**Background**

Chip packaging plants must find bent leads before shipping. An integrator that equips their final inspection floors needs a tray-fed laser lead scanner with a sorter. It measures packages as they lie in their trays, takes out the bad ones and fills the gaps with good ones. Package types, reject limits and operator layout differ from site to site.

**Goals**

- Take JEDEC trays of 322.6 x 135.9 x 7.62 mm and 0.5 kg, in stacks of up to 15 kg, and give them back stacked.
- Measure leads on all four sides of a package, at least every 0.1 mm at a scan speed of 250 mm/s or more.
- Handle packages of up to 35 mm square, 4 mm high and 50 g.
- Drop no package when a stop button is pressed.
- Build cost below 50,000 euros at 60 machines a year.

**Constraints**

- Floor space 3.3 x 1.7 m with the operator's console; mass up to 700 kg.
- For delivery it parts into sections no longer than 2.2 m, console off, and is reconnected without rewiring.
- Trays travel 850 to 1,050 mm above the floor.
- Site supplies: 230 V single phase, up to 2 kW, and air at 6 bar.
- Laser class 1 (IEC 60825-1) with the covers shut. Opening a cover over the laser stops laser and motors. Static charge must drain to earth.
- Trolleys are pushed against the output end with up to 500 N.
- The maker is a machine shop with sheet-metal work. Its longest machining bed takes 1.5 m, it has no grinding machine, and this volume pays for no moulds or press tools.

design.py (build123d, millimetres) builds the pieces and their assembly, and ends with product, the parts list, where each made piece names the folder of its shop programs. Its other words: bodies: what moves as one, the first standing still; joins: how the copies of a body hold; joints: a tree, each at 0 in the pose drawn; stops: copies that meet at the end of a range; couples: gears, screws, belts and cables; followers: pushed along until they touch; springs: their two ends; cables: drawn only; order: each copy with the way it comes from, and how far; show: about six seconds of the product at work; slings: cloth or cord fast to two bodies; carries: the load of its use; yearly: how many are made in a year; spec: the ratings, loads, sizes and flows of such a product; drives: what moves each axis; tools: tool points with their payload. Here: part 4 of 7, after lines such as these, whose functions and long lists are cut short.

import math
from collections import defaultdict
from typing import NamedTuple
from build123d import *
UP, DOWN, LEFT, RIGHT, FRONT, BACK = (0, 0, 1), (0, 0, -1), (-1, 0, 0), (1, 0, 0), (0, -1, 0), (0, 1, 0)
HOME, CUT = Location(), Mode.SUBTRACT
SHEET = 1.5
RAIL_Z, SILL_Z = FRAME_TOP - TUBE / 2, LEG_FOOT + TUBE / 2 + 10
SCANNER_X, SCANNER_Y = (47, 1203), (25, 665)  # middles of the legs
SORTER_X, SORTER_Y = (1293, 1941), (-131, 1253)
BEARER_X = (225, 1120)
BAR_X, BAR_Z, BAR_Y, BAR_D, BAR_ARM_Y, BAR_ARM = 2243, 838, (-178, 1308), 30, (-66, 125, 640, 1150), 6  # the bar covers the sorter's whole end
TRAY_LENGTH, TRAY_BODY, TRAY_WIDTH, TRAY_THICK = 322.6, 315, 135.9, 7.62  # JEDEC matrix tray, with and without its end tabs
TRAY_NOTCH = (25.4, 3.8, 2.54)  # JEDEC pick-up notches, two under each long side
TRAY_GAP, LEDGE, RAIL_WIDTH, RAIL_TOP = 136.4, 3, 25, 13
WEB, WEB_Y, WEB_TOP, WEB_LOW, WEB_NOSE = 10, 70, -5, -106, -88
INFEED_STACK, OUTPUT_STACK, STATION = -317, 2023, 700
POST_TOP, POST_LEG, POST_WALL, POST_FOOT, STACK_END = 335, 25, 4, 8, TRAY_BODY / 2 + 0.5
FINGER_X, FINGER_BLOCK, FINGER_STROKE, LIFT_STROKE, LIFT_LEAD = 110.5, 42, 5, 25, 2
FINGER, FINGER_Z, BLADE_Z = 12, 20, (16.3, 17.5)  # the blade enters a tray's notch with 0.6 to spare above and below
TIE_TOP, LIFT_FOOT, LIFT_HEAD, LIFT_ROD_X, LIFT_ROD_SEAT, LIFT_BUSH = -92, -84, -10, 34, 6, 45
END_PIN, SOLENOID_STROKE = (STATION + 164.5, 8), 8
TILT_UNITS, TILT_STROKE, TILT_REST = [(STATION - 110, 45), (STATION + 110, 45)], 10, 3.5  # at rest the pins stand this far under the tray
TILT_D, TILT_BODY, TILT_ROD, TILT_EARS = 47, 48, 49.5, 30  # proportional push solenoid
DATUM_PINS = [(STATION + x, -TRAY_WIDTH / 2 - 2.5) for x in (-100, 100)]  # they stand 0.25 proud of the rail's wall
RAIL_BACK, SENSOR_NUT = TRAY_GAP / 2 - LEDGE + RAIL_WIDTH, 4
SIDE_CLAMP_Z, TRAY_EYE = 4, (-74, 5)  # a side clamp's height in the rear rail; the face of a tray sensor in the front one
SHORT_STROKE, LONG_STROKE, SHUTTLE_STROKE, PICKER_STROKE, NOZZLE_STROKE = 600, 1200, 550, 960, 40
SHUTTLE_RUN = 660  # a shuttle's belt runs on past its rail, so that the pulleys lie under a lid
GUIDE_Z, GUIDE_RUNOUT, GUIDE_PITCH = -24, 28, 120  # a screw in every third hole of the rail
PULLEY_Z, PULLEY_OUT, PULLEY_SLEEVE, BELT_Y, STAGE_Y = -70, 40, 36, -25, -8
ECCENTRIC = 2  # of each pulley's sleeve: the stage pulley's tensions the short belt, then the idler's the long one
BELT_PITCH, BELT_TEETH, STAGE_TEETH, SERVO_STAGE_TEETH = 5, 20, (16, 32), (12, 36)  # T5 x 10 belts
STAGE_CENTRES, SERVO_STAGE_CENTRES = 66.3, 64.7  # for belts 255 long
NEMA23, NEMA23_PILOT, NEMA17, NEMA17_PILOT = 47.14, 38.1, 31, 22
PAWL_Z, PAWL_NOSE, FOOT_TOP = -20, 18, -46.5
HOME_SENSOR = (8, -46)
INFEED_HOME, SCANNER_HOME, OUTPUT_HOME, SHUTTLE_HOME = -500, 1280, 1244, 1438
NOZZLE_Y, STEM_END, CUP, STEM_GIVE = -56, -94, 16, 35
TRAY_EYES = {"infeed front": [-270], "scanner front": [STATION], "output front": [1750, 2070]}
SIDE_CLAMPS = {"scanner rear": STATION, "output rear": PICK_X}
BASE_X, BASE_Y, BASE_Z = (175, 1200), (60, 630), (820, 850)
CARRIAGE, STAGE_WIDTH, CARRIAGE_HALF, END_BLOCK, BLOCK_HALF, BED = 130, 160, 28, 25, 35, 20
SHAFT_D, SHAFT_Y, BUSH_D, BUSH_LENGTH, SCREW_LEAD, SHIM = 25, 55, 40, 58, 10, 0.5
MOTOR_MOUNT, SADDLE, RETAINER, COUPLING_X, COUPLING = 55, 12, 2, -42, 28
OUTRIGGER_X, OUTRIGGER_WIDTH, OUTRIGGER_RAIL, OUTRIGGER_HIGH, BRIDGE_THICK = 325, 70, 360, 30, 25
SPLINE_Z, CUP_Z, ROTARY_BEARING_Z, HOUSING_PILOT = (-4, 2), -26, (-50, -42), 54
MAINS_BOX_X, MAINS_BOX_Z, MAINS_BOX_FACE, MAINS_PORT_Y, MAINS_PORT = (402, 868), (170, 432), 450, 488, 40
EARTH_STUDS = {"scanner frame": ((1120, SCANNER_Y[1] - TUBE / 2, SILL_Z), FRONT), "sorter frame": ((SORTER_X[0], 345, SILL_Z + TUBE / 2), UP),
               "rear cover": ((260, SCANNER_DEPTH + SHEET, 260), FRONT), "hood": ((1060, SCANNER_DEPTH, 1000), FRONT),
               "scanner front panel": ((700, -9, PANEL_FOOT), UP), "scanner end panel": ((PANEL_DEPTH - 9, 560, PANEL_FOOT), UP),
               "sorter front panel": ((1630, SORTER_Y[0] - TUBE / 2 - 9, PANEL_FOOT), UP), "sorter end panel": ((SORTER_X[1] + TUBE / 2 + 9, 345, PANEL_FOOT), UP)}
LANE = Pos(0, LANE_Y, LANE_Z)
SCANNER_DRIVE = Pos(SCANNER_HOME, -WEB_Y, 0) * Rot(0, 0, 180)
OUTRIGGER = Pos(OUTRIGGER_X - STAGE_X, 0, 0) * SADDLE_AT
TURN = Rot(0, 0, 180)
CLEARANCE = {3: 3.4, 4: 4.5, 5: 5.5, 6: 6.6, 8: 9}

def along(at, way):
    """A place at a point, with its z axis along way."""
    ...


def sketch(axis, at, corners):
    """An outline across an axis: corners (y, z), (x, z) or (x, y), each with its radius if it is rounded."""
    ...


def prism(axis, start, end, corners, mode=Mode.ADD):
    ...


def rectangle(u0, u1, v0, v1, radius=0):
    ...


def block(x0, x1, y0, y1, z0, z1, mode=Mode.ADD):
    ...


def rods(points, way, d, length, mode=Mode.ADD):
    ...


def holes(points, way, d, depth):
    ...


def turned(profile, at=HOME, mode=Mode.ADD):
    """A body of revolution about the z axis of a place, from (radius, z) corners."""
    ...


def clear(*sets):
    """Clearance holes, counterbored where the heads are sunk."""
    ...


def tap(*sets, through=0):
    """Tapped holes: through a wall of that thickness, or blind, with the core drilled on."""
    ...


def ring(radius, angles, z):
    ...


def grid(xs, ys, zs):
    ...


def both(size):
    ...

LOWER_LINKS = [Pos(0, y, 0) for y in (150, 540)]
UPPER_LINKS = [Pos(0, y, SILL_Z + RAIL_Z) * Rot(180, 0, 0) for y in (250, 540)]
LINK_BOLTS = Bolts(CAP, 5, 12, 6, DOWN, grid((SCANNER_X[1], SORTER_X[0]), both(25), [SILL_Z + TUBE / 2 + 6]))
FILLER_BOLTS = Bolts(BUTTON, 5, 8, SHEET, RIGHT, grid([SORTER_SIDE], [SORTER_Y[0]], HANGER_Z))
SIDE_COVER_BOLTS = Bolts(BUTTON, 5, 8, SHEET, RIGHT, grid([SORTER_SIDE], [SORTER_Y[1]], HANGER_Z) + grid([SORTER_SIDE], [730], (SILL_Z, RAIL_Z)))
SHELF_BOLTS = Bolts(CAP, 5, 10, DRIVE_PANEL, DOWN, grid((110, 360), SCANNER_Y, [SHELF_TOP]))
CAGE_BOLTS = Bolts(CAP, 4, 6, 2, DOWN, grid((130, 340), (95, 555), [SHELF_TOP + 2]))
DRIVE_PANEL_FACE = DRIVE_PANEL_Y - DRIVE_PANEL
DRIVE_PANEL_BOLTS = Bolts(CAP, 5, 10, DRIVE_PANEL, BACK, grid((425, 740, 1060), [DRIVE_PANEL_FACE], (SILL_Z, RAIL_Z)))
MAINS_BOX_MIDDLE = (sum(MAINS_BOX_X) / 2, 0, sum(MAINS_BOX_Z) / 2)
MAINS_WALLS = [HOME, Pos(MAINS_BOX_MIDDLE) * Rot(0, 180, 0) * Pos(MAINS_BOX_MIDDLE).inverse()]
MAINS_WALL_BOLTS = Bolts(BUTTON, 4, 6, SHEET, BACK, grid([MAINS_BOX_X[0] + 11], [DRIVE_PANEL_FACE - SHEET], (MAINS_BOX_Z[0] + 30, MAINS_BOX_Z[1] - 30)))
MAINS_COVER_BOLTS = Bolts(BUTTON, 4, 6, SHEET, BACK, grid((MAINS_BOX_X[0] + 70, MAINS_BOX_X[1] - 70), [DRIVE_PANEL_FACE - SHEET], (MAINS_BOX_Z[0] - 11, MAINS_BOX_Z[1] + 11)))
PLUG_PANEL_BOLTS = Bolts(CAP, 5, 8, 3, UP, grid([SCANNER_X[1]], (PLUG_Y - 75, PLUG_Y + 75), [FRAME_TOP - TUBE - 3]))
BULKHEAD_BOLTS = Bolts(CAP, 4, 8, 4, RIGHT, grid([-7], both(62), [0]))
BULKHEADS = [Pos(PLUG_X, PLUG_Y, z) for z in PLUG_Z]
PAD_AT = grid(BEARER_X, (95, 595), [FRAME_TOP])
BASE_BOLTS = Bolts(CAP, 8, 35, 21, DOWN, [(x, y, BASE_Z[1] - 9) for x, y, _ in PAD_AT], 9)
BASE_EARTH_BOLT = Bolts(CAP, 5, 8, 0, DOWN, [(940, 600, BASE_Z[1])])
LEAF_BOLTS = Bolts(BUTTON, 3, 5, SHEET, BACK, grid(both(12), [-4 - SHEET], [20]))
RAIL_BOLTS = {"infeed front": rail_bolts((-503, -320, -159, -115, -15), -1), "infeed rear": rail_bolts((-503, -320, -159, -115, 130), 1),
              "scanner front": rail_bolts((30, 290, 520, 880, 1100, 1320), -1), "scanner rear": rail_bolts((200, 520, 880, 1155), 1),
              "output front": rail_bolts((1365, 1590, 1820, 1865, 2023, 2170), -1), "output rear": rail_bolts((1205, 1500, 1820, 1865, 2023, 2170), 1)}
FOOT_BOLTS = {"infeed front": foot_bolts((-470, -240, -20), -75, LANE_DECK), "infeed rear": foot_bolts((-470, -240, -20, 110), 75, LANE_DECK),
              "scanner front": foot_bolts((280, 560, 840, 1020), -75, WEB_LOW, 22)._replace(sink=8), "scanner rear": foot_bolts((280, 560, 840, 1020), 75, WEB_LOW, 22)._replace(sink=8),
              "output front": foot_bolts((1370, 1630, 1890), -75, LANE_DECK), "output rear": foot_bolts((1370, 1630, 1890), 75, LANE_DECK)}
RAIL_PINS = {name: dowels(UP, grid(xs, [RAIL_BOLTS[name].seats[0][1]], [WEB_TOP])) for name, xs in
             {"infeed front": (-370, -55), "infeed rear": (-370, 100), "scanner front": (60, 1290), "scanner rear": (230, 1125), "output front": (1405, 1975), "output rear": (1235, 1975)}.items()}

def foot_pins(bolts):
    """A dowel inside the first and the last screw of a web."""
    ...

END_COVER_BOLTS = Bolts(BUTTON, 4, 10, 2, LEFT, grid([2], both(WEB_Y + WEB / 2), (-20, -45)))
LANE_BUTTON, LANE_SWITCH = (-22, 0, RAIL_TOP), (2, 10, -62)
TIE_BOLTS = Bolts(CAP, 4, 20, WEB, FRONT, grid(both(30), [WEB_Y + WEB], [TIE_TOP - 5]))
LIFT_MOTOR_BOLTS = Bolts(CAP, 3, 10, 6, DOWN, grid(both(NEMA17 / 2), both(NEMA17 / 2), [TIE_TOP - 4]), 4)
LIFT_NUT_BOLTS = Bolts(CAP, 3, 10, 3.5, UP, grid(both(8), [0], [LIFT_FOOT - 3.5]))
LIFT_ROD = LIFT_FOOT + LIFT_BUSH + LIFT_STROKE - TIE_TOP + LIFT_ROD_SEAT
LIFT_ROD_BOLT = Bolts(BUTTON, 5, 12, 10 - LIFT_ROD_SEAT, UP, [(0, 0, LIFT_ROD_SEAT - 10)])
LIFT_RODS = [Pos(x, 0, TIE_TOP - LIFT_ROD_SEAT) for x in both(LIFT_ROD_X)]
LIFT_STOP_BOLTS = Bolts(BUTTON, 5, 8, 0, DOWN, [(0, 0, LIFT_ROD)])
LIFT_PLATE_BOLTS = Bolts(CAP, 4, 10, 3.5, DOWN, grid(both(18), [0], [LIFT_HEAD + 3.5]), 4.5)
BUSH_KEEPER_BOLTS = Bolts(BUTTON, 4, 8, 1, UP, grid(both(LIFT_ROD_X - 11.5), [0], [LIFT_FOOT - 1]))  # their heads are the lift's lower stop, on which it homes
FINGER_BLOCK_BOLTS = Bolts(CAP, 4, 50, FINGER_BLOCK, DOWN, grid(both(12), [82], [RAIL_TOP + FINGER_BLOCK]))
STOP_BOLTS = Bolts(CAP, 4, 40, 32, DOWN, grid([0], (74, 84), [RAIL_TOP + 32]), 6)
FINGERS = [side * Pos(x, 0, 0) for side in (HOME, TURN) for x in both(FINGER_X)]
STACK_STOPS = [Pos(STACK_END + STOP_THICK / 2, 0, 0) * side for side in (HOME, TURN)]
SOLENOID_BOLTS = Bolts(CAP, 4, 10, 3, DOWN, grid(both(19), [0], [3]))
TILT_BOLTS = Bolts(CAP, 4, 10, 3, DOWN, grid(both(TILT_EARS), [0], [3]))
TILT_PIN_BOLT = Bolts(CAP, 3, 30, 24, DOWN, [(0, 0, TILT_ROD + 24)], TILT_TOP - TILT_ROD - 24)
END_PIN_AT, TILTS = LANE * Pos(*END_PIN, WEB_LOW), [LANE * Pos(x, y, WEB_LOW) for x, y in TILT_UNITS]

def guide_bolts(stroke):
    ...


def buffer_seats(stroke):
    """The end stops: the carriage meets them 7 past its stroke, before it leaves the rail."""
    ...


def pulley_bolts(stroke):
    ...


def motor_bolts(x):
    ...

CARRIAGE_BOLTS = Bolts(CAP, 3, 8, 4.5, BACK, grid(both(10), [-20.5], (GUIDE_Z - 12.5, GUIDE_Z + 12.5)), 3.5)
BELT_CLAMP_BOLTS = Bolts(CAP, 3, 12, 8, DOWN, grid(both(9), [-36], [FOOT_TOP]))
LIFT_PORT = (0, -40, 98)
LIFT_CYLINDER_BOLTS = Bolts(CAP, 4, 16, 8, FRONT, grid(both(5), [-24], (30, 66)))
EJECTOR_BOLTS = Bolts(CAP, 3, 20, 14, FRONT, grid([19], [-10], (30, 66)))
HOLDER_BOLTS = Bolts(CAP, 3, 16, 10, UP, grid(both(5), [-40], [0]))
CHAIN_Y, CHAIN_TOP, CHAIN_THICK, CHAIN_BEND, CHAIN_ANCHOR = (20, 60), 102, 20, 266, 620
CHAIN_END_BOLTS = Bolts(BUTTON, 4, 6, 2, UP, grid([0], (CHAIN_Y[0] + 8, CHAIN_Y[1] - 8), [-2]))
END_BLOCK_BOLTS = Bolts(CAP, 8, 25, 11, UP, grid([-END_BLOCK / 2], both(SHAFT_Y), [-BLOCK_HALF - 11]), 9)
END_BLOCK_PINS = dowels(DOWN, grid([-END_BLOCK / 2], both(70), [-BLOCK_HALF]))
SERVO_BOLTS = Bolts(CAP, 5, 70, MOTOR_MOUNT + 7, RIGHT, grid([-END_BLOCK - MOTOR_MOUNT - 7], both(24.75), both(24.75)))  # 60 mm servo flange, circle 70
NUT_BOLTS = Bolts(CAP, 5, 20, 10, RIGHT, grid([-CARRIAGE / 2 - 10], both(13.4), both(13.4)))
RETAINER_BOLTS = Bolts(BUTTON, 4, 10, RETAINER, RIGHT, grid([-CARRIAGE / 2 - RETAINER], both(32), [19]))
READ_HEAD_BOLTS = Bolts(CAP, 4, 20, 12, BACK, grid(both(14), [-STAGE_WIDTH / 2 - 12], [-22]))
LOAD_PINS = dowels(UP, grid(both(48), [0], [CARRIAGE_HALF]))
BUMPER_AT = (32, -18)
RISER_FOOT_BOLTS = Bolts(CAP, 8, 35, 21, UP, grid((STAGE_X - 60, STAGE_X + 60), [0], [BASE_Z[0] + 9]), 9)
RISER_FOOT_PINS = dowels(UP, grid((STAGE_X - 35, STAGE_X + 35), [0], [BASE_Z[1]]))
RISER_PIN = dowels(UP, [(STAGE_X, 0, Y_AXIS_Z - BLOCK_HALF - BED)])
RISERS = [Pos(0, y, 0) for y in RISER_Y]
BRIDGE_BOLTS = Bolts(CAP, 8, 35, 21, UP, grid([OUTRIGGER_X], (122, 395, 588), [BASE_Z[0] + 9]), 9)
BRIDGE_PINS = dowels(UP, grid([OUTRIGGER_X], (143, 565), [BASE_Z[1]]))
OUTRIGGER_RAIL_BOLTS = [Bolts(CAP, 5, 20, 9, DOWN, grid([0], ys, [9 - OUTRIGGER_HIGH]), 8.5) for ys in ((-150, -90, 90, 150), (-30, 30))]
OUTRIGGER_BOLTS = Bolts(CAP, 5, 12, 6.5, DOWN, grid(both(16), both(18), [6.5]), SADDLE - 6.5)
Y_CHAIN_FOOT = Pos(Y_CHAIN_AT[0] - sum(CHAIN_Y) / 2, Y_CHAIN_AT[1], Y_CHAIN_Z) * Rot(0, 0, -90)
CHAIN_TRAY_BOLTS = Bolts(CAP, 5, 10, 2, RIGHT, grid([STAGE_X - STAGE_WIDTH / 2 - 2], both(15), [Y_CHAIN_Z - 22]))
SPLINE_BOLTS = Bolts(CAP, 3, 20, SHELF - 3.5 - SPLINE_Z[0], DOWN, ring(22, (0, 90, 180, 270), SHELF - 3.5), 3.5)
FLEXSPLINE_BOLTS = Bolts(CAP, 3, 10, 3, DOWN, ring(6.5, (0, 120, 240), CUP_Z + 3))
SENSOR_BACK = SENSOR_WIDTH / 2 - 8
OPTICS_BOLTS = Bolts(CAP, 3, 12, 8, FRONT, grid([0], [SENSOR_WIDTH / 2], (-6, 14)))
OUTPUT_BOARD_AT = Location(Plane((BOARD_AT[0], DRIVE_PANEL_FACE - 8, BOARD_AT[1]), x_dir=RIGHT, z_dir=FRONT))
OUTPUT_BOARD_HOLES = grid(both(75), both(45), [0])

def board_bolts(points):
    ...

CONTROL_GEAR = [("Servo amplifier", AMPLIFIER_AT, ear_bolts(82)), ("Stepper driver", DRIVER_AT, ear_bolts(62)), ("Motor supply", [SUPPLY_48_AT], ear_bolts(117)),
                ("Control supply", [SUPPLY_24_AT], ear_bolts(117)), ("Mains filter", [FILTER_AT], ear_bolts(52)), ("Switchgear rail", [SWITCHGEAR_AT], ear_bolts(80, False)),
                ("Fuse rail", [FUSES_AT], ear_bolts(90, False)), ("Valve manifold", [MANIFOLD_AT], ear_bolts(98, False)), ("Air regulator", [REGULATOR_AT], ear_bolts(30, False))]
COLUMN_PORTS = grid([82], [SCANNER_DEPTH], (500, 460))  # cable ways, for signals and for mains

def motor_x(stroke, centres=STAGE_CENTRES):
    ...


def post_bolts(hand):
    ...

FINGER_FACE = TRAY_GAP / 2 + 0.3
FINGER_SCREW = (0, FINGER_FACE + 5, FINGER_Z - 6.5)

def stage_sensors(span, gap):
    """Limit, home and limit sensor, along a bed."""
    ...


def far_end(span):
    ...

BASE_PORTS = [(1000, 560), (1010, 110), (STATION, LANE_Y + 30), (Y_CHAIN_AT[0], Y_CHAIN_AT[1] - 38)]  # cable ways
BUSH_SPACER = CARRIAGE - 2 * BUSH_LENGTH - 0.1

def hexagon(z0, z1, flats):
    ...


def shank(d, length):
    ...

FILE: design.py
def make_moving_leaf():
    with BuildPart() as leaf:
        block(-22, 22, -4, 0, 4.2, 30)
        block(-7.9, 7.9, -4, 0, 0, 4.2)
        rods([(-7.9, 0, 0)], RIGHT, 7.8, 15.8)
        holes([(-8, 0, 0)], RIGHT, 3.06, 16)
        tap(LEAF_BOLTS, through=4)
    return leaf.part


# ---------------------------------------------------------------- bought units: transports, stackers and picker

def guide_section(play):
    side = [(0, 7.5), (-5.5, 7.5), (-6.5, 6.3), (-7.5, 6.3), (-8.5, 7.5), (-10 - play, 7.5)]
    return [(y, GUIDE_Z + z + play) for y, z in side] + [(y, GUIDE_Z - z - play) for y, z in side[::-1]]


def make_guide_rail(start, end, bolts):
    with BuildPart() as rail:
        prism("x", start, end, guide_section(0))
        (first, y, z), pitch = bolts.seats[0], GUIDE_PITCH / 3
        clear(bolts._replace(seats=[(x, y, z) for k in range(-1, round((end - start) / pitch)) if start + 6 < (x := first + k * pitch) < end - 6]))
    return rail.part


def make_guide_carriage():
    with BuildPart() as carriage:
        block(-21, 21, -16, -4, GUIDE_Z - 16, GUIDE_Z + 16)
        prism("x", -21, 21, guide_section(0.03), CUT)
        tap(CARRIAGE_BOLTS, through=4.5)
    return carriage.part


def pitch_radius(teeth):
    return teeth * BELT_PITCH / 2 / math.pi


def toothed(teeth, middle):
    """T5 teeth between two flanges, about z."""
    tip = pitch_radius(teeth) - 0.42
    corners = [(r * math.cos(a), r * math.sin(a)) for k in range(teeth) for r, share in ((tip, -0.18), (tip, 0.18), (tip - 1.9, 0.32), (tip - 1.9, 0.68))
               for a in [2 * math.pi * (k + share) / teeth]]
    prism("z", middle - 6, middle + 6, corners)
    rods([(0, 0, middle - 7.5), (0, 0, middle + 6)], UP, 2 * round(tip + 2.4), 1.5)


def make_idler(stage_teeth=0):
    with BuildPart() as pulley:
        toothed(BELT_TEETH, -BELT_Y)
        if stage_teeth:
            toothed(stage_teeth, -STAGE_Y)
            rods([(0, 0, -STAGE_Y)], UP, 26, STAGE_Y - BELT_Y)
        holes([(0, 0, 0)], UP, 15.06, 35)
        holes([(0, 0, 20.97)], UP, 20.06, 8.06)
    return pulley.part


def make_idler_bearing():
    with BuildPart() as sleeve:
        turned([(0, 0), (7.5, 0), (7.5, 21), (10, 21), (10, 29), (7.5, 29), (7.5, PULLEY_SLEEVE), (0, PULLEY_SLEEVE)])
        hexagon(PULLEY_SLEEVE - 3, PULLEY_SLEEVE, 17)
        holes([(0, ECCENTRIC, 0)], UP, 6.1, PULLEY_SLEEVE)
    return sleeve.part


def make_motor_pulley(teeth):
    with BuildPart() as pulley:
        toothed(teeth, WEB - STAGE_Y)
        rods([(0, 0, 3.5)], UP, 17, 8)
        holes([(0, 0, 0)], UP, 8, 30)
        holes([(0, 0, 7)], RIGHT, 3, 10)
    return pulley.part


def belt_loop(r1, r2, centres):
    lean = math.asin((r1 - r2) / centres)
    a, b = (r1 * math.sin(lean), r1 * math.cos(lean)), (centres + r2 * math.sin(lean), r2 * math.cos(lean))
    with BuildSketch() as loop:
        with BuildLine():
            Line(a, b)
            ThreePointArc(b, (centres + r2, 0), (b[0], -b[1]))
            Line((b[0], -b[1]), (a[0], -a[1]))
            ThreePointArc((a[0], -a[1]), (-r1, 0), a)
        make_face()
    return loop.sketch


def make_belt(teeth, centres):
    """The back and cords of a T5 belt; its teeth are left off"""
    r1, r2 = map(pitch_radius, teeth)
    with BuildPart() as belt:
        extrude(belt_loop(r1 + 0.6, r2 + 0.6, centres), amount=5, both=True)
        extrude(belt_loop(r1 - 0.41, r2 - 0.41, centres), amount=5, both=True, mode=CUT)
    return belt.part


def make_belt_clamp():
    with BuildPart() as clamp:
        block(-15, 15, -41, -18, FOOT_TOP - 13, FOOT_TOP - 8)
        tap(BELT_CLAMP_BOLTS, through=5)
    return clamp.part


def motor_case(side, length, pilot, bolts, shaft):
    """A square motor behind z = 0, relieved at the corners for its screws."""
    prism("z", -length, 0, rectangle(*both(side / 2), *both(side / 2), 4))
    rods([(0, 0, 0)], UP, pilot, 1.6)
    holes([(0, 0, 1.6)], DOWN, shaft + 0.06, 12)
    holes([(0, 0, -10)], DOWN, side * 0.6 + 0.6, length - 22)
    for x, y, _ in grid(both(bolts / 2), both(bolts / 2), [0]):
        if side > 50:
            block(x - math.copysign(4.8, x), 1.5 * x, y - math.copysign(4.8, y), 1.5 * y, -length, -5, CUT)
        holes([(x, y, 0)], DOWN, 5 if side > 50 else 3, 5)


def make_stepper_case(length):
    with BuildPart() as case:
        motor_case(56.4, length, NEMA23_PILOT, NEMA23, 8)
    return case.part


def make_stepper_rotor(length):
    with BuildPart() as rotor:
        turned([(0, 12.1 - length), (16.9, 12.1 - length), (16.9, -10.1), (4, -10.1), (4, 24), (0, 24)])
        block(3.5, 5, -4, 4, 3, 24, CUT)
    return rotor.part


def make_lift_motor_case():
    with BuildPart() as case:
        motor_case(42, 40, NEMA17_PILOT, NEMA17, 8)
    return case.part


def make_lift_screw():
    with BuildPart() as rotor:
        turned([(0, -27.9), (12.6, -27.9), (12.6, -10.1), (4, -10.1), (4, 60), (0, 60)])
    return rotor.part


def make_lift_rod():
    with BuildPart() as rod:
        turned([(0, 0), (3.5, 0), (4, 0.5), (4, LIFT_ROD - 0.3), (3.7, LIFT_ROD), (0, LIFT_ROD)])
        tap(LIFT_STOP_BOLTS, LIFT_ROD_BOLT)
    return rod.part


def make_lift_nut():
    with BuildPart() as nut:
        turned([(4.03, LIFT_FOOT - 3.5), (11, LIFT_FOOT - 3.5), (11, LIFT_FOOT), (5.1, LIFT_FOOT), (5.1, LIFT_FOOT + 12), (4.03, LIFT_FOOT + 12)])
        clear(LIFT_NUT_BOLTS)
    return nut.part


def make_proximity_sensor():
    with BuildPart() as sensor:
        turned([(0, 0), (4, 0), (4, 38), (3, 38), (3, 44), (0, 44)])
    return sensor.part


def make_pin_cylinder():
    with BuildPart() as body:
        rods([(0, 0, -10)], UP, 10, 28)
        hexagon(0, 4, 13)
        holes([(0, 0, -10)], UP, 3.06, 3)
        holes([(0, 0, -7)], UP, 6.06, 8.1)
    return body.part


def make_pin_cylinder_rod():
    with BuildPart() as rod:
        turned([(0, -27.5), (1.5, -27.5), (1.5, -7), (3, -7), (3, -3.9), (0, -3.9)])
    return rod.part


def make_solenoid_body():
    with BuildPart() as body:
        prism("z", 0, 3, rectangle(-25, 25, -13, 13, 6))
        rods([(0, 0, 0)], UP, 26, 62)
        holes([(0, 0, 62)], DOWN, 6.06, 10)
        holes([(0, 0, 52)], DOWN, 12.06, 30 + SOLENOID_STROKE)
        clear(SOLENOID_BOLTS)
    return body.part


def make_solenoid_plunger():
    low, top = 22 - SOLENOID_STROKE, -WEB_LOW - 1.5
    with BuildPart() as plunger:
        turned([(0, low), (6, low), (6, low + 30), (3, low + 30), (3, top - 0.8), (2.2, top), (0, top)])
    return plunger.part


def make_tilt_solenoid():  # its coil and return spring lie inside it and are left off
    with BuildPart() as body:
        prism("z", 0, TILT_BOLTS.grip, rectangle(*both(TILT_EARS + 6), -13, 13, 6))
        rods([(0, 0, 0)], UP, TILT_D, TILT_BODY)
        holes([(0, 0, TILT_BODY)], DOWN, 6.06, 10)
        holes([(0, 0, 3.9)], UP, 20.06, 26.2 + TILT_STROKE)
        clear(TILT_BOLTS)
    return body.part


def make_tilt_plunger():
    with BuildPart() as plunger:
        turned([(0, 4), (10, 4), (10, 30), (3, 30), (3, TILT_ROD), (0, TILT_ROD)])
        tap(TILT_PIN_BOLT)
    return plunger.part


def make_flow_control():
    with BuildPart() as throttle:
        turned([(0, -4), (2.5, -4), (2.5, 0), (4.5, 0), (4.5, 14), (2.5, 14), (2.5, 22), (0, 22)])
        rods([(0, 0, 8)], RIGHT, 8, 17)
    return throttle.part


def make_lift_cylinder():
    with BuildPart() as body:
        block(-17, 17, -48, -32, 18, 98)
        holes(grid(both(12), [-41], [18]), UP, 5.06, 76)
        holes([LIFT_PORT], DOWN, 5, 5)
        tap(LIFT_CYLINDER_BOLTS)
    return body.part


LIFT_SWITCHES = [(12, -48, 81), (-12, -48, 37)]  # up and down


def make_lift_switch():
    with BuildPart() as switch:
        block(-2, 2, -3, 0, -11, 11)
    return switch.part


STEM_COLLAR = STEM_END + 11


def stem_section(d, start, end, mode):  # round, with a flat that keeps the stem from turning
    with BuildSketch(Plane.XY.offset(start)) as section:
        Circle(d / 2)
        with Locations((d - 0.5, 0)):
            Rectangle(d, d, mode=CUT)
    extrude(section.sketch, amount=end - start, mode=mode)


def make_nozzle_sleeve():  # the stem's spring lies inside it and is left off
    with BuildPart() as sleeve:
        rods([(0, 0, 10)], DOWN, 10, 10 - STEM_COLLAR - STEM_GIVE)
        hexagon(-4, 0, 13)
        stem_section(6.06, STEM_COLLAR, 10, CUT)
    return sleeve.part


def make_nozzle_stem():  # M5 ports at both ends
    with BuildPart() as stem:
        stem_section(6, STEM_COLLAR, 10, Mode.ADD)
        rods([(0, 0, STEM_END)], UP, 9, STEM_COLLAR - STEM_END)
        rods([(0, 0, 10)], UP, 9, 6)
        holes([(0, 0, 16)], DOWN, 2.5, 16 - STEM_END)
        holes([(0, 0, 16), (0, 0, STEM_END + 5)], DOWN, 5, 5)
    return stem.part


def make_lift_cylinder_rods():
    with BuildPart() as slide:
        block(-17, 17, -47, -33, 10, 18)
        rods(grid(both(12), [-41], [18]), UP, 5, 70)
        tap(HOLDER_BOLTS, through=8)
    return slide.part


def make_vacuum_ejector():
    with BuildPart() as ejector:
        block(13, 25, -24, -10, 22, 74)
        clear(EJECTOR_BOLTS)
    return ejector.part


def make_suction_cup():
    with BuildPart() as cup:
        turned([(1, 5), (2.5, 5), (2.5, 0), (4, 0), (4, -5), (2.6, -7), (4, -9), (2.6, -11), (4, -16), (3.4, -16), (1, -11)])
    return cup.part


def make_air_fitting():
    with BuildPart() as fitting:
        turned([(1.2, -4), (2.5, -4), (2.5, 0), (4.5, 0), (4.5, 15), (2, 15), (2, 4), (1.2, 4)])
    return fitting.part


def make_bar_end_plug():
    with BuildPart() as plug:
        turned([(10.5, -14), (11.7, -14), (11.7, 0), (BAR_D / 2, 0), (BAR_D / 2 - 1, 1.5), (0, 1.5), (0, 0), (10.5, 0)])
        for z in (-12, -8, -4):  # fins, which the tube bends back
            turned([(11.7, z), (BAR_D / 2 - 1.7, z + 0.4), (BAR_D / 2 - 1.7, z + 0.8), (11.7, z + 0.8)])
    return plug.part


def make_grommet(hole, plate):
    bore, seat, rim = hole / 2 - 1.5, hole / 2, hole / 2 + 1.5
    with BuildPart() as grommet:
        turned([(bore, -plate - 1.5), (rim, -plate - 1.5), (rim, -plate), (seat, -plate), (seat, 0), (rim, 0), (rim, 1.5), (bore, 1.5)])
    return grommet.part


def make_tray():
    end, side = TRAY_BODY / 2, TRAY_WIDTH / 2
    with BuildPart() as tray:
        prism("z", 0, TRAY_THICK, [(-end, -side), (end, -side), (end, side - 3), (end - 3, side), (-end, side)])
        with Locations(*grid(both(FINGER_X), both(side - TRAY_NOTCH[1] / 2), [TRAY_NOTCH[2] / 2])):
            Box(*TRAY_NOTCH, mode=CUT)
        block(*both(TRAY_LENGTH / 2), -46, 46, 0, TRAY_THICK)  # end tabs
        with Locations((0, 0, TRAY_THICK)), GridLocations(30.5, 31, 10, 4):
            Box(26, 26, 6, mode=CUT)
            with Locations((0, 0, -2)):
                Box(20, 20, 2.2)  # a package in its pocket
    return tray.part


# ---------------------------------------------------------------- bought units: scanner

ALONG_X = along((0, 0, 0), RIGHT)
SCREW_SHOULDER, FAR_BEARING = -9, 8


def make_ball_screw(span):
    end = span + FAR_BEARING
    with BuildPart() as screw:
        turned([(0, -52), (5, -52), (5, -37), (6, -37), (6, SCREW_SHOULDER), (8, SCREW_SHOULDER), (8, end - 1), (7, end), (5, end), (5, end + 8), (4.8, end + 8),
                (4.8, end + 9.1), (5, end + 9.1), (5, end + 11), (0, end + 11)], ALONG_X)
    return screw.part


def make_ball_nut():
    face = -CARRIAGE / 2
    with BuildPart() as nut:
        turned([(8.03, face - 10), (24, face - 10), (24, face), (13.99, face), (13.99, face + 46), (13.2, face + 47), (8.03, face + 47)], ALONG_X)
        for z in both(25):
            block(face - 10, face, -24, 24, z - 5, z + 5, CUT)
        clear(NUT_BOLTS)
    return nut.part


def make_ball_bush(shaft, outside, length):
    with BuildPart() as bush:
        turned([(shaft / 2 + 0.02, 0), (outside / 2 - 0.6, 0), (outside / 2, 0.6), (outside / 2, length - 0.6), (outside / 2 - 0.6, length), (shaft / 2 + 0.02, length)])
    return bush.part


def make_lock_nut():
    with BuildPart() as nut:
        turned([(6, 0), (8.3, 0), (8.3, 1), (10.5, 1), (10.5, 8), (6, 8)])
    return nut.part


def make_coupling():
    with BuildPart() as coupling:
        pleats = [(r, 9 + k) for k, r in enumerate([13, 11] * 5)]
        turned([(5, 0), (13, 0), *pleats, (13, 19), (13, COUPLING), (7, COUPLING), (7, 11), (5, 11)])
    return coupling.part


def make_servo_case(side, length, pilot, circle, shaft, flange):
    with BuildPart() as case:
        prism("z", -flange, 0, rectangle(*both(side / 2), *both(side / 2), 3))
        turned([(0, -length), (circle / 2 - 12, -length), (circle / 2 - 12, 16 - length), (circle / 2 - 5.5, 16 - length), (circle / 2 - 5.5, 0), (pilot / 2, 0), (pilot / 2, 2.5), (0, 2.5)])
        holes([(0, 0, 2.5)], DOWN, shaft + 0.06, 14)
        holes([(0, 0, -10)], DOWN, side / 2 + 0.6, length - 35)
        holes(ring(circle / 2, (45, 135, 225, 315), 0), DOWN, flange * 0.8 if side > 50 else 4.5, flange)
    return case.part


def make_servo_rotor(side, length, shaft, reach):
    with BuildPart() as rotor:
        turned([(0, 25.1 - length), (side / 4, 25.1 - length), (side / 4, -10.1), (shaft / 2, -10.1), (shaft / 2, reach), (0, reach)])
    return rotor.part


def make_buffer(tip):
    with BuildPart() as buffer:
        turned(shank(4, 8) + [(6, 0), (6, tip - 3), (4.5, tip), (0, tip)])
    return buffer.part


def make_bumper(gap):
    return make_buffer(gap - RETAINER - 0.2)


def make_bellows(span, pleats):
    """A pleated hood over shafts and screw, from an end block to the carriage."""
    length = (span - CARRIAGE) / 2 - RETAINER

    def frame(k):
        side, top = (84, 35.5) if k % 2 else (72, 23.5)
        return sketch("x", length * k / pleats / 2, [(-side, -26), (-side, top), (side, top), (side, -26), (side + 0.8, -26), (side + 0.8, top + 0.8), (-side - 0.8, top + 0.8), (-side - 0.8, -26)])

    with BuildPart() as bellows:
        loft([frame(k) for k in range(2 * pleats + 1)], ruled=True)
    return bellows.part


def make_chain_end():
    """The end bracket of the cable chain: a tongue, and a mouth for the first link."""
    near, far = CHAIN_Y
    with BuildPart() as end:
        block(-12, 10, near, far, 0, 4)
        for y in (near, far - 2):
            block(-30, -6, y, y + 2, 0, CHAIN_THICK)
        tap(CHAIN_END_BOLTS, through=4)
    return end.part


def outrigger_section(play):
    foot, side = -OUTRIGGER_HIGH, [(10, 0), (10, 6), (7.3, 8.7), (7.3, 11.5), (10, 14.2), (10, 17.5 + play)]
    return [(x + play, foot + z) for x, z in side] + [(-x - play, foot + z) for x, z in side[::-1]]


def make_outrigger_rail():
    with BuildPart() as rail:
        prism("y", *both(OUTRIGGER_RAIL / 2), outrigger_section(0))
        clear(*OUTRIGGER_RAIL_BOLTS)
    return rail.part


def make_outrigger_carriage():
    with BuildPart() as carriage:
        block(-22, 22, -38.75, 38.75, 4.6 - OUTRIGGER_HIGH, 0)
        prism("y", -40, 40, outrigger_section(0.03), CUT)
        tap(OUTRIGGER_BOLTS, through=6)
    return carriage.part


def make_linear_scale(travel):
    with BuildPart() as scale_tape:
        block(*both(travel / 2 + 25), -STAGE_WIDTH / 2 - 1.5, -STAGE_WIDTH / 2, -BLOCK_HALF - BED + 2, -BLOCK_HALF - 2)
    return scale_tape.part


def make_read_head():
    side = -STAGE_WIDTH / 2
    with BuildPart() as head:
        prism("x", -20, 20, [(side, -16), (side - 12, -16), (side - 12, -53), (side - 2.3, -53), (side - 2.3, -CARRIAGE_HALF), (side, -CARRIAGE_HALF)])
        clear(READ_HEAD_BOLTS)
    return head.part


def make_circular_spline():
    with BuildPart() as spline:
        turned([(14.35, SPLINE_Z[0]), (24.99, SPLINE_Z[0]), (24.99, SPLINE_Z[1]), (14.35, SPLINE_Z[1])])
        holes(SPLINE_BOLTS.points(0), DOWN, CLEARANCE[3], 13)
    return spline.part


def make_flexspline():
    with BuildPart() as cup:
        turned([(4, CUP_Z), (11.5, CUP_Z), (11.5, CUP_Z + 2), (14.3, CUP_Z + 2), (14.3, SPLINE_Z[1] - 0.3), (13.8, SPLINE_Z[1] - 0.3), (13.8, CUP_Z + 3), (4, CUP_Z + 3)])
        clear(FLEXSPLINE_BOLTS)
    return cup.part


GENERATOR_SCREW_Z = -8


def make_wave_generator():
    with BuildPart() as generator:
        turned([(4, -12), (8, -12), (8, SPLINE_Z[0]), (13.75, SPLINE_Z[0]), (13.75, SPLINE_Z[1] - 0.5), (4, SPLINE_Z[1] - 0.5)])
        holes([(0, 0, GENERATOR_SCREW_Z)], RIGHT, 3, 10)
    return generator.part


def make_laser_projector():
    with BuildPart() as projector:
        block(-9, 9, -9, SENSOR_BACK, -16, 22)
        rods([(0, 0, -16)], DOWN, 12, 10)
        tap(OPTICS_BOLTS)
    return projector.part


def make_line_camera():
    with BuildPart() as camera:
        block(-13, 13, -13, SENSOR_BACK, -12, 22)
        rods([(0, 0, -12)], DOWN, 16, 13)
        tap(OPTICS_BOLTS)
    return camera.part


# ---------------------------------------------------------------- the machine, in the order in which it is built

PLACES, BODIES = defaultdict(list), defaultdict(list, frame=[])
ORDER, JOINS, JOINTS, COUPLES, STOPS, DRIVES, SLINGS, SPRINGS, CABLES = [], [], [], [], [], [], [], [], []


def new(piece, place=HOME, body="frame"):
    """Places one more copy of a piece, and gives its name."""
    PLACES[piece].append(place)
    BODIES[body].append(f"{piece}-{len(PLACES[piece])}")
    return BODIES[body][-1]


def spot(place, point=(0, 0, 0)):
    return [round(v, 3) for v in (place * Pos(point)).position]


def heading(place, way):
    return [round(v, 4) for v in (place * Pos(way)).position - place.position]


def put(names, way=UP, place=HOME, travel=200):
    return {"put": [names] if isinstance(names, str) else names, "from": heading(place, way), "travel": travel}


def led(step, *moves):
    """The step, with a way in of several straight moves, from the place outward."""
    return {"put": step["put"], "path": [list(move) for move in moves]}


def aside(name, steps):
    """A group that is built on the bench."""
    ORDER.append({"group": name, "steps": steps})
    return "@" + name


def drive_in(bolts, place=HOME, body="frame", travel=0):
    placed = bolts.at(place)
    return put([new(f"{bolts.kind} M{bolts.d}x{bolts.length}", along(seat, -Vector(placed.way)), body) for seat in placed.seats], tuple(-Vector(placed.way)), travel=travel or bolts.length + bolts.sink + 5)


def fitted(piece, place, way, *bolts, body="frame"):
    """A piece that comes from way, and its screws."""
    return [put(new(piece, place, body), way, place), *[drive_in(b, place, body) for b in bolts]]


def screwed_in(piece, place, points, way, body="frame", travel=30):
    """Copies that go in against their own z axis, which points along way."""
    return put([new(piece, place * along(p, way), body) for p in points], way, place, travel)


def last(piece):
    return f"{piece}-{len(PLACES[piece])}"


def join(kind, one, *others):
    JOINS.extend([one, other, kind] for other in others)
    return one


def pinned(pins, place, copy, body="frame"):
    """Dowels that are pressed into a copy."""
    placed = pins.at(place)
    return put([join("press", new(pins.kind, along(point, placed.way), body), copy) for point in placed.points(-pins.length / 2)], placed.way, travel=35)


def joint(name, kind, on, place, way, point=(0, 0, 0), **more):
    JOINTS.append({"name": name, "type": kind, "on": on, "moves": name, "at": spot(place, point), "axis": heading(place, way), **more})


def drive(name, by, rated, peak, speed):
    DRIVES.append({"joint": name, "by": by, "rated": rated, "peak": peak, "speed": speed, "brake": False})


def facing(at, way):
    """A place on an upright panel: z out of it, y up."""
    return Location(Plane(at, x_dir=Vector(UP).cross(Vector(way)), z_dir=way))


def panel_mount(piece, place, thick, body="frame", nut="Panel nut", travel=80):
    return [put(new(piece, place, body), UP, place), put(new(nut, place * Pos(0, 0, -thick) * (Rot(180, 0, 0) if nut == "Panel nut" else HOME), body), DOWN, place, travel)]


def bearing(name, place, way, fixed, turning):
    rings = [new(name + " outer ring", place, fixed), new(name + " inner ring", place, turning)]
    return put(rings, way, place)


def earthed(name, copy):
    """A stud, welded to a tube or clinched into sheet, with the washer and nut that hold the earth lead's lug."""
    place = along(*EARTH_STUDS[name])
    kind, piece, side, seat = ("weld", "Earth stud", UP, 1) if "frame" in name else ("press", "Stud M4x10", DOWN, SHEET)
    return [put(join(kind, new(piece, place), copy), side, place, 30), *[put(new(part, place * Pos(0, 0, seat + k)), UP, place, 20) for k, part in enumerate(("Large washer", "Nut M4"))]]


def bushed(piece, copy, points, way=UP):
    return put([join("snap", new(piece, along(point, way)), copy) for point in points], way, travel=40)


def washers(bolts, place=HOME, body="frame", depth=0):
    return [new("Large washer", place * along(point, bolts.way), body) for point in bolts.points(depth)]


def locked(piece, nut, places, seat, body="frame"):
    """Threaded barrels that go in against their own z axis, each with a lock nut at seat along it."""
    sensors = [new(piece, place, body) for place in places]
    return [put(sensors, UP, places[0], 60), put([new(nut, place * Pos(0, 0, seat), body) for place in places], UP, places[0], 50)]


def clinched(bolts, thick, copy, place=HOME):
    """Self-clinching nuts on the far side of a sheet."""
    placed = bolts.at(place)
    return put([join("press", new("Clinch nut", along(point, placed.way)), copy) for point in placed.points(bolts.grip + thick)], placed.way, travel=20)


def build_frame(xs, ys, members):
    """Four legs and the members between them: (piece, place, what it is welded to, as numbers of legs or names of copies, the way it comes from)."""
    corners = [Pos(x, y, 0) * Rot(0, 0, 90 * k) for k, (x, y) in enumerate(((xs[0], ys[0]), (xs[1], ys[0]), (xs[1], ys[1]), (xs[0], ys[1])))]
    legs = [new("Frame leg", place) for place in corners]
    steps = [put(legs), put([join("weld", new("Foot plate", place), leg) for place, leg in zip(corners, legs)], DOWN)]
    for piece, place, ends, way in members:
        steps.append(put(join("weld", new(piece, place), *[legs[e] if isinstance(e, int) else e for e in ends]), way))
    return steps, corners

def build_frames():
    across, bearer, right = Pos(SCANNER_X[1] - SCANNER_X[0], 0, 0), Pos(BEARER_X[1] - BEARER_X[0], 0, 0), Pos(SORTER_X[1] - SORTER_X[0], 0, 0)
    rails = ("Scanner front rail-1", "Scanner rear rail-1")
    steps, scanner = build_frame(SCANNER_X, SCANNER_Y, [
        ("Scanner front sill", HOME, (0, 1), FRONT), ("Scanner rear sill", HOME, (2, 3), BACK), ("Scanner end sill", across.inverse(), (0, 3), LEFT), ("Scanner end sill", HOME, (1, 2), RIGHT),
        ("Scanner front rail", HOME, (0, 1), UP), ("Scanner rear rail", HOME, (2, 3), UP), ("Scanner left rail", HOME, (0, 3), UP), ("Scanner right rail", HOME, (1, 2), UP),
        ("Scanner bearer", HOME, rails, UP), ("Scanner bearer", bearer, rails, UP), ("Console column", HOME, (3,), BACK), ("Column cap", HOME, ("Console column-1",), UP)])
    steps += [*earthed("scanner frame", "Scanner rear sill-1"), bushed("Column grommet", "Console column-1", COLUMN_PORTS, FRONT),
              put([join("weld", new("Bearer pad", Pos(point)), f"Scanner bearer-{1 + BEARER_X.index(point[0])}") for point in PAD_AT])]
    ORDER.append(put(aside("scanner frame", steps + [put([new("Levelling castor", place * Rot(0, 0, 45)) for place in scanner], DOWN)])))
    steps, sorter = build_frame(SORTER_X, SORTER_Y, [
        ("Sorter side sill", HOME, (0, 3), LEFT), ("Sorter side sill", right, (1, 2), RIGHT), ("Sorter side rail", HOME, (0, 3), UP), ("Sorter side rail", right, (1, 2), UP),
        *[("Sorter cross rail", Pos(0, y, z), ends, way) for y, ends, way in ((SORTER_Y[0], (0, 1), FRONT), (SORTER_Y[1], (2, 3), BACK)) for z in (SILL_Z, RAIL_Z)]])
    steps += earthed("sorter frame", "Sorter side sill-1")
    ORDER.append(put(aside("sorter frame", steps + [put([new("Levelling castor", place * Rot(0, 0, 45)) for place in sorter], DOWN)]), RIGHT))
    for place in LOWER_LINKS + UPPER_LINKS:
        ORDER.extend(fitted("Frame link", place, UP, LINK_BOLTS))
    plugs = [step for piece, place in zip(("Lead connector", "Air connector"), BULKHEADS) for step in fitted(piece, place, LEFT, BULKHEAD_BOLTS)]
    ORDER.extend([put(aside("plug panel", [put(new("Plug panel")), *plugs]), DOWN), drive_in(PLUG_PANEL_BOLTS)])
    ORDER.extend([*fitted("Sorter filler", HOME, LEFT, FILLER_BOLTS), *fitted("Sorter side cover", HOME, LEFT, SIDE_COVER_BOLTS)])


def board_steps(piece, place, points, body="frame"):
    return [screwed_in("Standoff", place * Pos(0, 0, -8), points, UP, body), *fitted(piece, place, UP, board_bolts(points), body=body)]


def build_controls():
    cage = aside("card cage", [put(new("Cage shelf")), *fitted("Card cage", HOME, UP, CAGE_BOLTS)])
    ORDER.extend([led(put(cage), (0, 0, 10), (0, -700, 0)), drive_in(SHELF_BOLTS)])
    ORDER.extend(fitted("Drive panel", HOME, FRONT, DRIVE_PANEL_BOLTS))
    for piece, places, bolts in CONTROL_GEAR:
        for x, z in places:
            ORDER.extend(fitted(piece, Pos(x, DRIVE_PANEL_FACE, z), FRONT, bolts))
    ORDER.extend(board_steps("Output board", OUTPUT_BOARD_AT, OUTPUT_BOARD_HOLES))
    for end, place in zip(("left", "right"), MAINS_WALLS):
        wall = new("Mains box wall", place)
        grommet = bushed("Mains grommet", wall, [spot(place, (MAINS_BOX_X[0], MAINS_PORT_Y, MAINS_BOX_MIDDLE[2]))], heading(place, LEFT))
        ORDER.extend([put(aside(end + " mains wall", [put(wall), grommet]), FRONT), drive_in(MAINS_WALL_BOLTS, place)])
    ORDER.extend([put(new("Mains cover"), FRONT), drive_in(MAINS_COVER_BOLTS, travel=250)])


def build_transport(name, place, stroke, at, span, rated, speed=250, servo=False):
    """Rail, belts, pulleys and motor on a web; the carriage stands at along its stroke. Gives the steps and the carriage's place."""
    size = {SHORT_STROKE: "Short", SHUTTLE_RUN: "Shuttle", LONG_STROKE: "Long"}[stroke]
    motor, centres, teeth = ("Picker servo", SERVO_STAGE_CENTRES, SERVO_STAGE_TEETH) if servo else ("Stepper", STAGE_CENTRES, STAGE_TEETH)
    stage = "Servo stage" if servo else "Stage"
    carriage, x = place * Pos(at, 0, 0), motor_x(stroke, centres)
    axle = lambda u, y: place * Location(Plane((u, y, PULLEY_Z), x_dir=RIGHT, z_dir=FRONT))
    shaft, idler, pulley = axle(x, WEB), axle(-PULLEY_OUT, 0), axle(stroke + PULLEY_OUT, 0)
    rotor = name + " rotor"
    case = [new(motor + " case", shaft), new(motor + " rotor", shaft, rotor)]
    unit = aside(name + " motor", [put(case), put(new(stage + " pinion", shaft, rotor), UP, shaft), screwed_in("Set screw M3x5", shaft, [(8.5, 0, 7)], RIGHT, rotor)])
    rail, reach = ("Picker", PICKER_STROKE) if servo else ("Short", SHORT_STROKE) if stroke == SHUTTLE_RUN else (size, stroke)
    guide = [new(rail + " guide rail", place), new(rail + " guide carriage", carriage, name)]
    between_holes = heading(place, (GUIDE_PITCH / 2 - at, 0, 0))
    steps = [put(guide, FRONT, place), {**drive_in(guide_bolts(reach), place), "aside": {guide[1]: between_holes}},
             screwed_in("Rail buffer", place, buffer_seats(reach), FRONT), put(unit, BACK, place), drive_in(motor_bolts(x), place),
             put([new("Idler bearing", idler), new("Idler", idler, name + " idler")], FRONT, place),
             put([new(stage + " pulley bearing", pulley), new(stage + " pulley", pulley, name + " pulley")], FRONT, place), drive_in(pulley_bolts(stroke), place),
             {"put": [new(stage + " belt", axle(x, STAGE_Y))], "in_place": "wound"}, {"put": [new(size + " belt", axle(-PULLEY_OUT, BELT_Y))], "in_place": "wound"},
             *locked("Proximity sensor", "Sensor nut", [place * along((HOME_SENSOR[0], -15, HOME_SENSOR[1]), BACK)], 15 + WEB),
             put(new("Carriage bracket", carriage, name), UP, place), put(new("Belt clamp", carriage, name), FRONT, place), drive_in(BELT_CLAMP_BOLTS, carriage, name)]
    joint(name, "slide", "frame", carriage, RIGHT, (0, -10, GUIDE_Z), range=list(span))
    for part, where in (("pulley", pulley), ("idler", idler), ("rotor", shaft)):
        joint(f"{name} {part}", "hinge", "frame", where, DOWN)
    COUPLES.extend([{"follows": name + " pulley", "drive": name, "ratio": 360 / (BELT_TEETH * BELT_PITCH), "between": [last(stage + " pulley"), last("Belt clamp")], "belt": last(size + " belt")},
                    {"follows": name + " idler", "drive": name + " pulley", "between": [last("Idler"), last(stage + " pulley")], "belt": last(size + " belt")},
                    {"follows": rotor, "drive": name + " pulley", "between": [last(stage + " pinion"), last(stage + " pulley")], "belt": last(stage + " belt")}])
    force = round(0.9 * rated * teeth[1] / teeth[0] / pitch_radius(BELT_TEETH) * 1000)
    drive(name, case, force, force * (3 if servo else 1.5), speed)
    return steps, carriage


def build_pusher(name, place, stroke, at, span, rated):
    steps, carriage = build_transport(name, place, stroke, at, span, rated)
    pivot = carriage * Pos(0, -27.5, PAWL_Z)
    pawl = new("Pusher pawl", Pos(pivot.position), name + " pawl")
    joint(name + " pawl", "hinge", name, Pos(pivot.position), BACK, range=[0, 22], holds_by="load")
    STOPS.append({"joint": name + " pawl", "at": 0, "between": [pawl, last("Carriage bracket")]})
    return steps + [drive_in(CARRIAGE_BOLTS, carriage, name), put(pawl), screwed_in("Pawl pivot", carriage, [(0, -24, PAWL_Z)], FRONT, name)]


def build_lift(name, place):
    motor, rotor = place * Pos(0, 0, TIE_TOP - 10), name + " screw"
    tie = new("Lift tie", place)
    unit = [new("Lift motor case", motor), new("Lift screw", motor, rotor)]
    body, nut = new("Lift block", place, name), new("Lift nut", place, name)
    bushes = [new("Lift bush", place * Pos(x, 0, LIFT_FOOT), name) for x in both(LIFT_ROD_X)]
    table = aside(name + " table", [put(body), put(bushes, DOWN), put(washers(BUSH_KEEPER_BOLTS, place, name), DOWN), drive_in(BUSH_KEEPER_BOLTS, place, name),
                                    put(nut, DOWN), drive_in(LIFT_NUT_BOLTS, place, name)])
    feet = [place * rod for rod in LIFT_RODS]
    lift = aside(name, [put(tie), *[step for foot in feet for step in fitted("Lift rod", foot, UP, LIFT_ROD_BOLT)], put(unit, DOWN), drive_in(LIFT_MOTOR_BOLTS, place),
                        put(table), *[drive_in(LIFT_STOP_BOLTS, foot) for foot in feet], *fitted("Lift plate", place, UP, LIFT_PLATE_BOLTS, body=name)])
    joint(name, "slide", "frame", place, UP, (LIFT_ROD_X, 0, LIFT_FOOT + 20), range=[0, LIFT_STROKE])
    joint(rotor, "hinge", "frame", motor, UP)
    COUPLES.append({"follows": rotor, "drive": name, "ratio": -360 / LIFT_LEAD, "between": [unit[1], nut], "unit": True})
    drive(name, unit, 200, 290, 50)
    return [put(lift), drive_in(TIE_BOLTS, place), drive_in(TIE_BOLTS, place * TURN)]


def build_stacker(name, place):
    steps = []
    for k, side in enumerate(FINGERS, 1):
        where, body = place * side, f"{name} finger {k}"
        nose = where * along((0, FINGER_FACE + 30, FINGER_Z), BACK)
        cylinder = [new("Pin cylinder", nose), new("Pin cylinder rod", nose, body)]
        finger = new("Stack finger", where, body)
        unit = [put(new("Finger block", where)), put(cylinder, BACK, where), put(finger, FRONT, where), screwed_in("Set screw M3x5", where, [FINGER_SCREW], DOWN, body)]
        steps += [put(aside(body, unit)), drive_in(FINGER_BLOCK_BOLTS, where)]
        joint(body, "slide", "frame", nose, UP, (0, 0, -26), range=[0, FINGER_STROKE])
        drive(body, cylinder, 7, 7, 50)
    for hand, side, over in ((1, "left", HOME), (-1, "right", Pos(0, 0, 2 * RAIL_TOP + POST_FOOT) * Rot(180, 0, 0))):
        foot, post = new("Post foot", place * over), new("Stack post", place * Pos(-STACK_END, hand * FINGER_FACE, 0) * Rot(0, 0, -45 - 45 * hand))
        steps += [put(aside(f"{name} {side} post", [put(foot), put(join("weld", post, foot))])), drive_in(post_bolts(hand), place)]
    return steps + [step for side in STACK_STOPS for step in fitted("Stack stop", place * side, UP, STOP_BOLTS)]


def build_lane_end(piece, place, button, switch=None):
    steps = [put(new(piece, place)), *panel_mount(button, place * Pos(LANE_BUTTON), 2), *(panel_mount(switch, place * facing(LANE_SWITCH, RIGHT), 2) if switch else [])]
    return [put(aside(button.lower(), steps), RIGHT, place), drive_in(END_COVER_BOLTS, place)]


def rail_steps(piece, name):
    """A rail on its web's dowels, with its tray sensors or its side clamp."""
    steps = [pinned(RAIL_PINS[name], LANE, last(name.capitalize() + " web")), *fitted(piece, LANE, UP, RAIL_BOLTS[name])]
    if name in TRAY_EYES:
        steps += locked("Tray sensor", "Sensor nut", [LANE * along((x, *TRAY_EYE), FRONT) for x in TRAY_EYES[name]], RAIL_BACK + TRAY_EYE[0])
    if name in SIDE_CLAMPS:
        body, seat = name.split()[0] + " clamp", LANE * along((SIDE_CLAMPS[name], RAIL_BACK, SIDE_CLAMP_Z), BACK)
        nose = seat * Pos(0, 0, SENSOR_NUT)
        cylinder = [new("Pin cylinder", nose), new("Pin cylinder rod", nose * Pos(0, 0, FINGER_STROKE), body)]
        steps.append(put(aside(body, [put(cylinder), put(new("Cylinder nut", seat), FRONT, travel=40)]), BACK, travel=35))
        joint(body, "slide", "frame", nose, DOWN, (0, 0, -8), range=[0, FINGER_STROKE])
        drive(body, cylinder, 7, 7, 50)
    return steps


def web_pins(copy, *names):
    return [pinned(foot_pins(FOOT_BOLTS[name]), LANE, copy) for name in names]


def web_on_bench(piece, steps):
    return put(aside(piece.lower(), [put(new(piece, LANE))] + steps))


PAWL_PLAY, TILT_ANGLE = 10, 3.5
SCANNER_AT = SCANNER_HOME - (STATION - TRAY_LENGTH / 2 - PAWL_NOSE - PAWL_PLAY)


def build_tilt_unit(name, place):
    unit = [new("Tilt solenoid", place), new("Tilt plunger", place, name)]
    joint(name, "slide", "frame", place, UP, (0, 0, 44), range=[0, TILT_STROKE])
    # The current is ramped, so that the tray rises and sinks at 20 mm/s. At the top it is chopped at about 30 Hz, which shakes the packages down the slope.
    drive(name, unit, 11, 11, 20)
    return [put(aside(name, [put(unit), *fitted("Tilt pin", place, UP, TILT_PIN_BOLT, body=name)])), drive_in(TILT_BOLTS, place)]


def build_base():
    base = new("Base plate")
    steps = [put(base), bushed("Base grommet", base, [(x, y, BASE_Z[1]) for x, y in BASE_PORTS]), drive_in(BASE_EARTH_BOLT), *web_pins(base, "scanner front", "scanner rear")]
    for place in RISERS:
        steps += [pinned(RISER_FOOT_PINS, place, base), *fitted("Riser", place, UP, RISER_FOOT_BOLTS), pinned(RISER_PIN, place, last("Riser"))]
    steps += [web_on_bench("Scanner front web", build_pusher("scanner transport", LANE * SCANNER_DRIVE, LONG_STROKE, SCANNER_AT, (-SCANNER_AT, LONG_STROKE - SCANNER_AT), 0.8)),
              drive_in(FOOT_BOLTS["scanner front"], LANE), *fitted("Scanner rear web", LANE, UP, FOOT_BOLTS["scanner rear"])]
    for k, place in enumerate(TILTS, 1):
        steps += build_tilt_unit(f"tilt {k}", place)
    unit = [new("Solenoid", END_PIN_AT), new("Solenoid plunger", END_PIN_AT, "end pin")]
    steps += [put(unit), drive_in(SOLENOID_BOLTS, END_PIN_AT)]
    joint("end pin", "slide", "frame", END_PIN_AT, UP, (0, 0, 55), range=[0, SOLENOID_STROKE])
    drive("end pin", unit, 15, 30, 200)
    steps += rail_steps("Station front rail", "scanner front") + rail_steps("Station rear rail", "scanner rear")
    steps.append(put([join("press", new("Datum pin", LANE * Pos(x, y, WEB_TOP)), "Station front rail-1") for x, y in DATUM_PINS]))
    guide, (outer, inner) = [new("Outrigger rail", OUTRIGGER), new("Outrigger carriage", OUTRIGGER, "scan y")], OUTRIGGER_RAIL_BOLTS
    steps += [pinned(BRIDGE_PINS, HOME, base), *fitted("Outrigger bridge", HOME, UP, BRIDGE_BOLTS), put(guide), drive_in(outer, OUTRIGGER), {**drive_in(inner, OUTRIGGER), "aside": {guide[1]: [0, 100, 0]}},
              put(new("Chain tray"), LEFT), drive_in(CHAIN_TRAY_BOLTS, RISERS[1]), *fitted("Chain end", Y_CHAIN_FOOT, UP, CHAIN_END_BOLTS)]
    ORDER.extend([put(aside("base", steps), travel=400), drive_in(BASE_BOLTS), put(new("Tray", LANE * Pos(STATION, 0, 0), "tray"))])
    joint("tray", "turn-slide", "frame", LANE, RIGHT, (STATION, -TRAY_WIDTH / 2, TRAY_THICK), lifts_off=True,
          range={"slide": [-PAWL_PLAY, OUTPUT_STACK + STACK_END - TRAY_BODY / 2 - STATION], "turn": [0, TILT_ANGLE]})


def build_stage(axis, place, span, gap, on, speed):
    """End blocks, shafts, carriage, screw and motor on a bed. Gives the steps, and that of the bellows."""
    name, screw = f"scan {axis.lower()}", f"scan {axis.lower()} screw"
    middle, far = place * Pos(span / 2, 0, 0), place * far_end(span)
    on_axis = lambda x, way=RIGHT: place * Location(Plane((x, 0, 0), x_dir=BACK, z_dir=way))
    body = new("Stage carriage", middle, name)
    ball_screw = [new(f"{axis} ball screw", place, screw), new(f"{axis} ball nut", middle, name)]
    carriage = aside(name + " carriage", [
        put(body), pinned(LOAD_PINS, middle, body, name), put([new("Bush spacer", middle * along((-BUSH_SPACER / 2, y, 0), RIGHT), name) for y in both(SHAFT_Y)], LEFT, middle),
        *[put([new("Ball bush", middle * side * along((-CARRIAGE / 2, y, 0), RIGHT), name) for y in both(SHAFT_Y)], LEFT, middle * side) for side in (HOME, TURN)],
        *fitted("Bush retainer", middle, LEFT, RETAINER_BOLTS, body=name), *fitted("Bush retainer", middle * TURN, LEFT, RETAINER_BOLTS, body=name),
        put(ball_screw, LEFT, place), drive_in(NUT_BOLTS, middle, name)])
    bumper = lambda end: screwed_in(f"{axis} bumper", end, [(0, *BUMPER_AT)], RIGHT, on)
    face = on_axis(-END_BLOCK - MOTOR_MOUNT)
    servo = [new("Stage servo case", face, on), new("Stage servo rotor", face, screw)]
    near_block, far_block = new("Motor end block", place, on), new("Far end block", far, on)
    steps = [put(aside(name + " motor block", [put(near_block), pinned(END_BLOCK_PINS, place, near_block, on), bumper(place)]), UP, place), drive_in(END_BLOCK_BOLTS, place, on),
             put(carriage, RIGHT, place), put(aside(name + " far block", [put(far_block), bumper(far)]), RIGHT, place), pinned(END_BLOCK_PINS, far, far_block, on), drive_in(END_BLOCK_BOLTS, far, on),
             put([new(f"{axis} guide shaft", place * along((-END_BLOCK, y, 0), RIGHT), on) for y in both(SHAFT_Y)], RIGHT, place),
             screwed_in("Set screw M6x12", place, grid((-END_BLOCK / 2, span + END_BLOCK / 2), both(SHAFT_Y), [SHAFT_D / 2 + 12]), UP, on),
             put(new("Bearing shim", on_axis(SCREW_SHOULDER), on), LEFT, place),
             bearing("Screw bearing", on_axis(SCREW_SHOULDER, LEFT), UP, on, screw), bearing("Screw bearing", on_axis(SCREW_SHOULDER - 8, LEFT), UP, on, screw),
             put(new("Lock nut", on_axis(-END_BLOCK, LEFT), screw), LEFT, place), bearing("Tail bearing", on_axis(span + FAR_BEARING), UP, on, screw),
             put(join("snap", new("Circlip", on_axis(span + FAR_BEARING + 8), screw), ball_screw[0]), RIGHT, place),
             put(new("Motor mount", place, on), LEFT, place), put(join("clamp", new("Coupling", on_axis(COUPLING_X, LEFT), screw), ball_screw[0], servo[1]), LEFT, place),
             put(servo, LEFT, place), drive_in(SERVO_BOLTS, place, on),
             put(join("glue", new(f"{axis} scale", middle, on), f"{axis} bed-1"), FRONT, place), *fitted("Read head", middle, FRONT, READ_HEAD_BOLTS, body=name),
             *locked("Proximity sensor", "Sensor nut", [place * along((x, 0, -CARRIAGE_HALF - 1), DOWN) for x in stage_sensors(span, gap)], BLOCK_HALF + BED - CARRIAGE_HALF - 1, on)]
    join("press", last("Tail bearing inner ring"), ball_screw[0])
    hoods = [new(f"{axis} bellows", end, on) for end in (place, far)]
    # Self-adhesive hook-and-loop tape holds each end of a bellows, which folds freely and stops nothing
    for hood, block_name, k in zip(hoods, ("Motor end block", "Far end block"), (1, 0)):
        join("glue", hood, last(block_name), f"Bush retainer-{len(PLACES['Bush retainer']) - k}")
        SLINGS.append([hood, on, name])
    travel = span - CARRIAGE - 2 * gap
    joint(name, "slide", on, middle, RIGHT, (0, SHAFT_Y, 0), range=list(both(travel / 2)))
    joint(screw, "hinge", on, place, RIGHT, (-17, 0, 0))
    COUPLES.append({"follows": screw, "drive": name, "ratio": -360 / SCREW_LEAD, "between": ball_screw, "unit": True})
    drive(name, servo, 360, 1080, speed)
    return steps, put(hoods, UP, place)
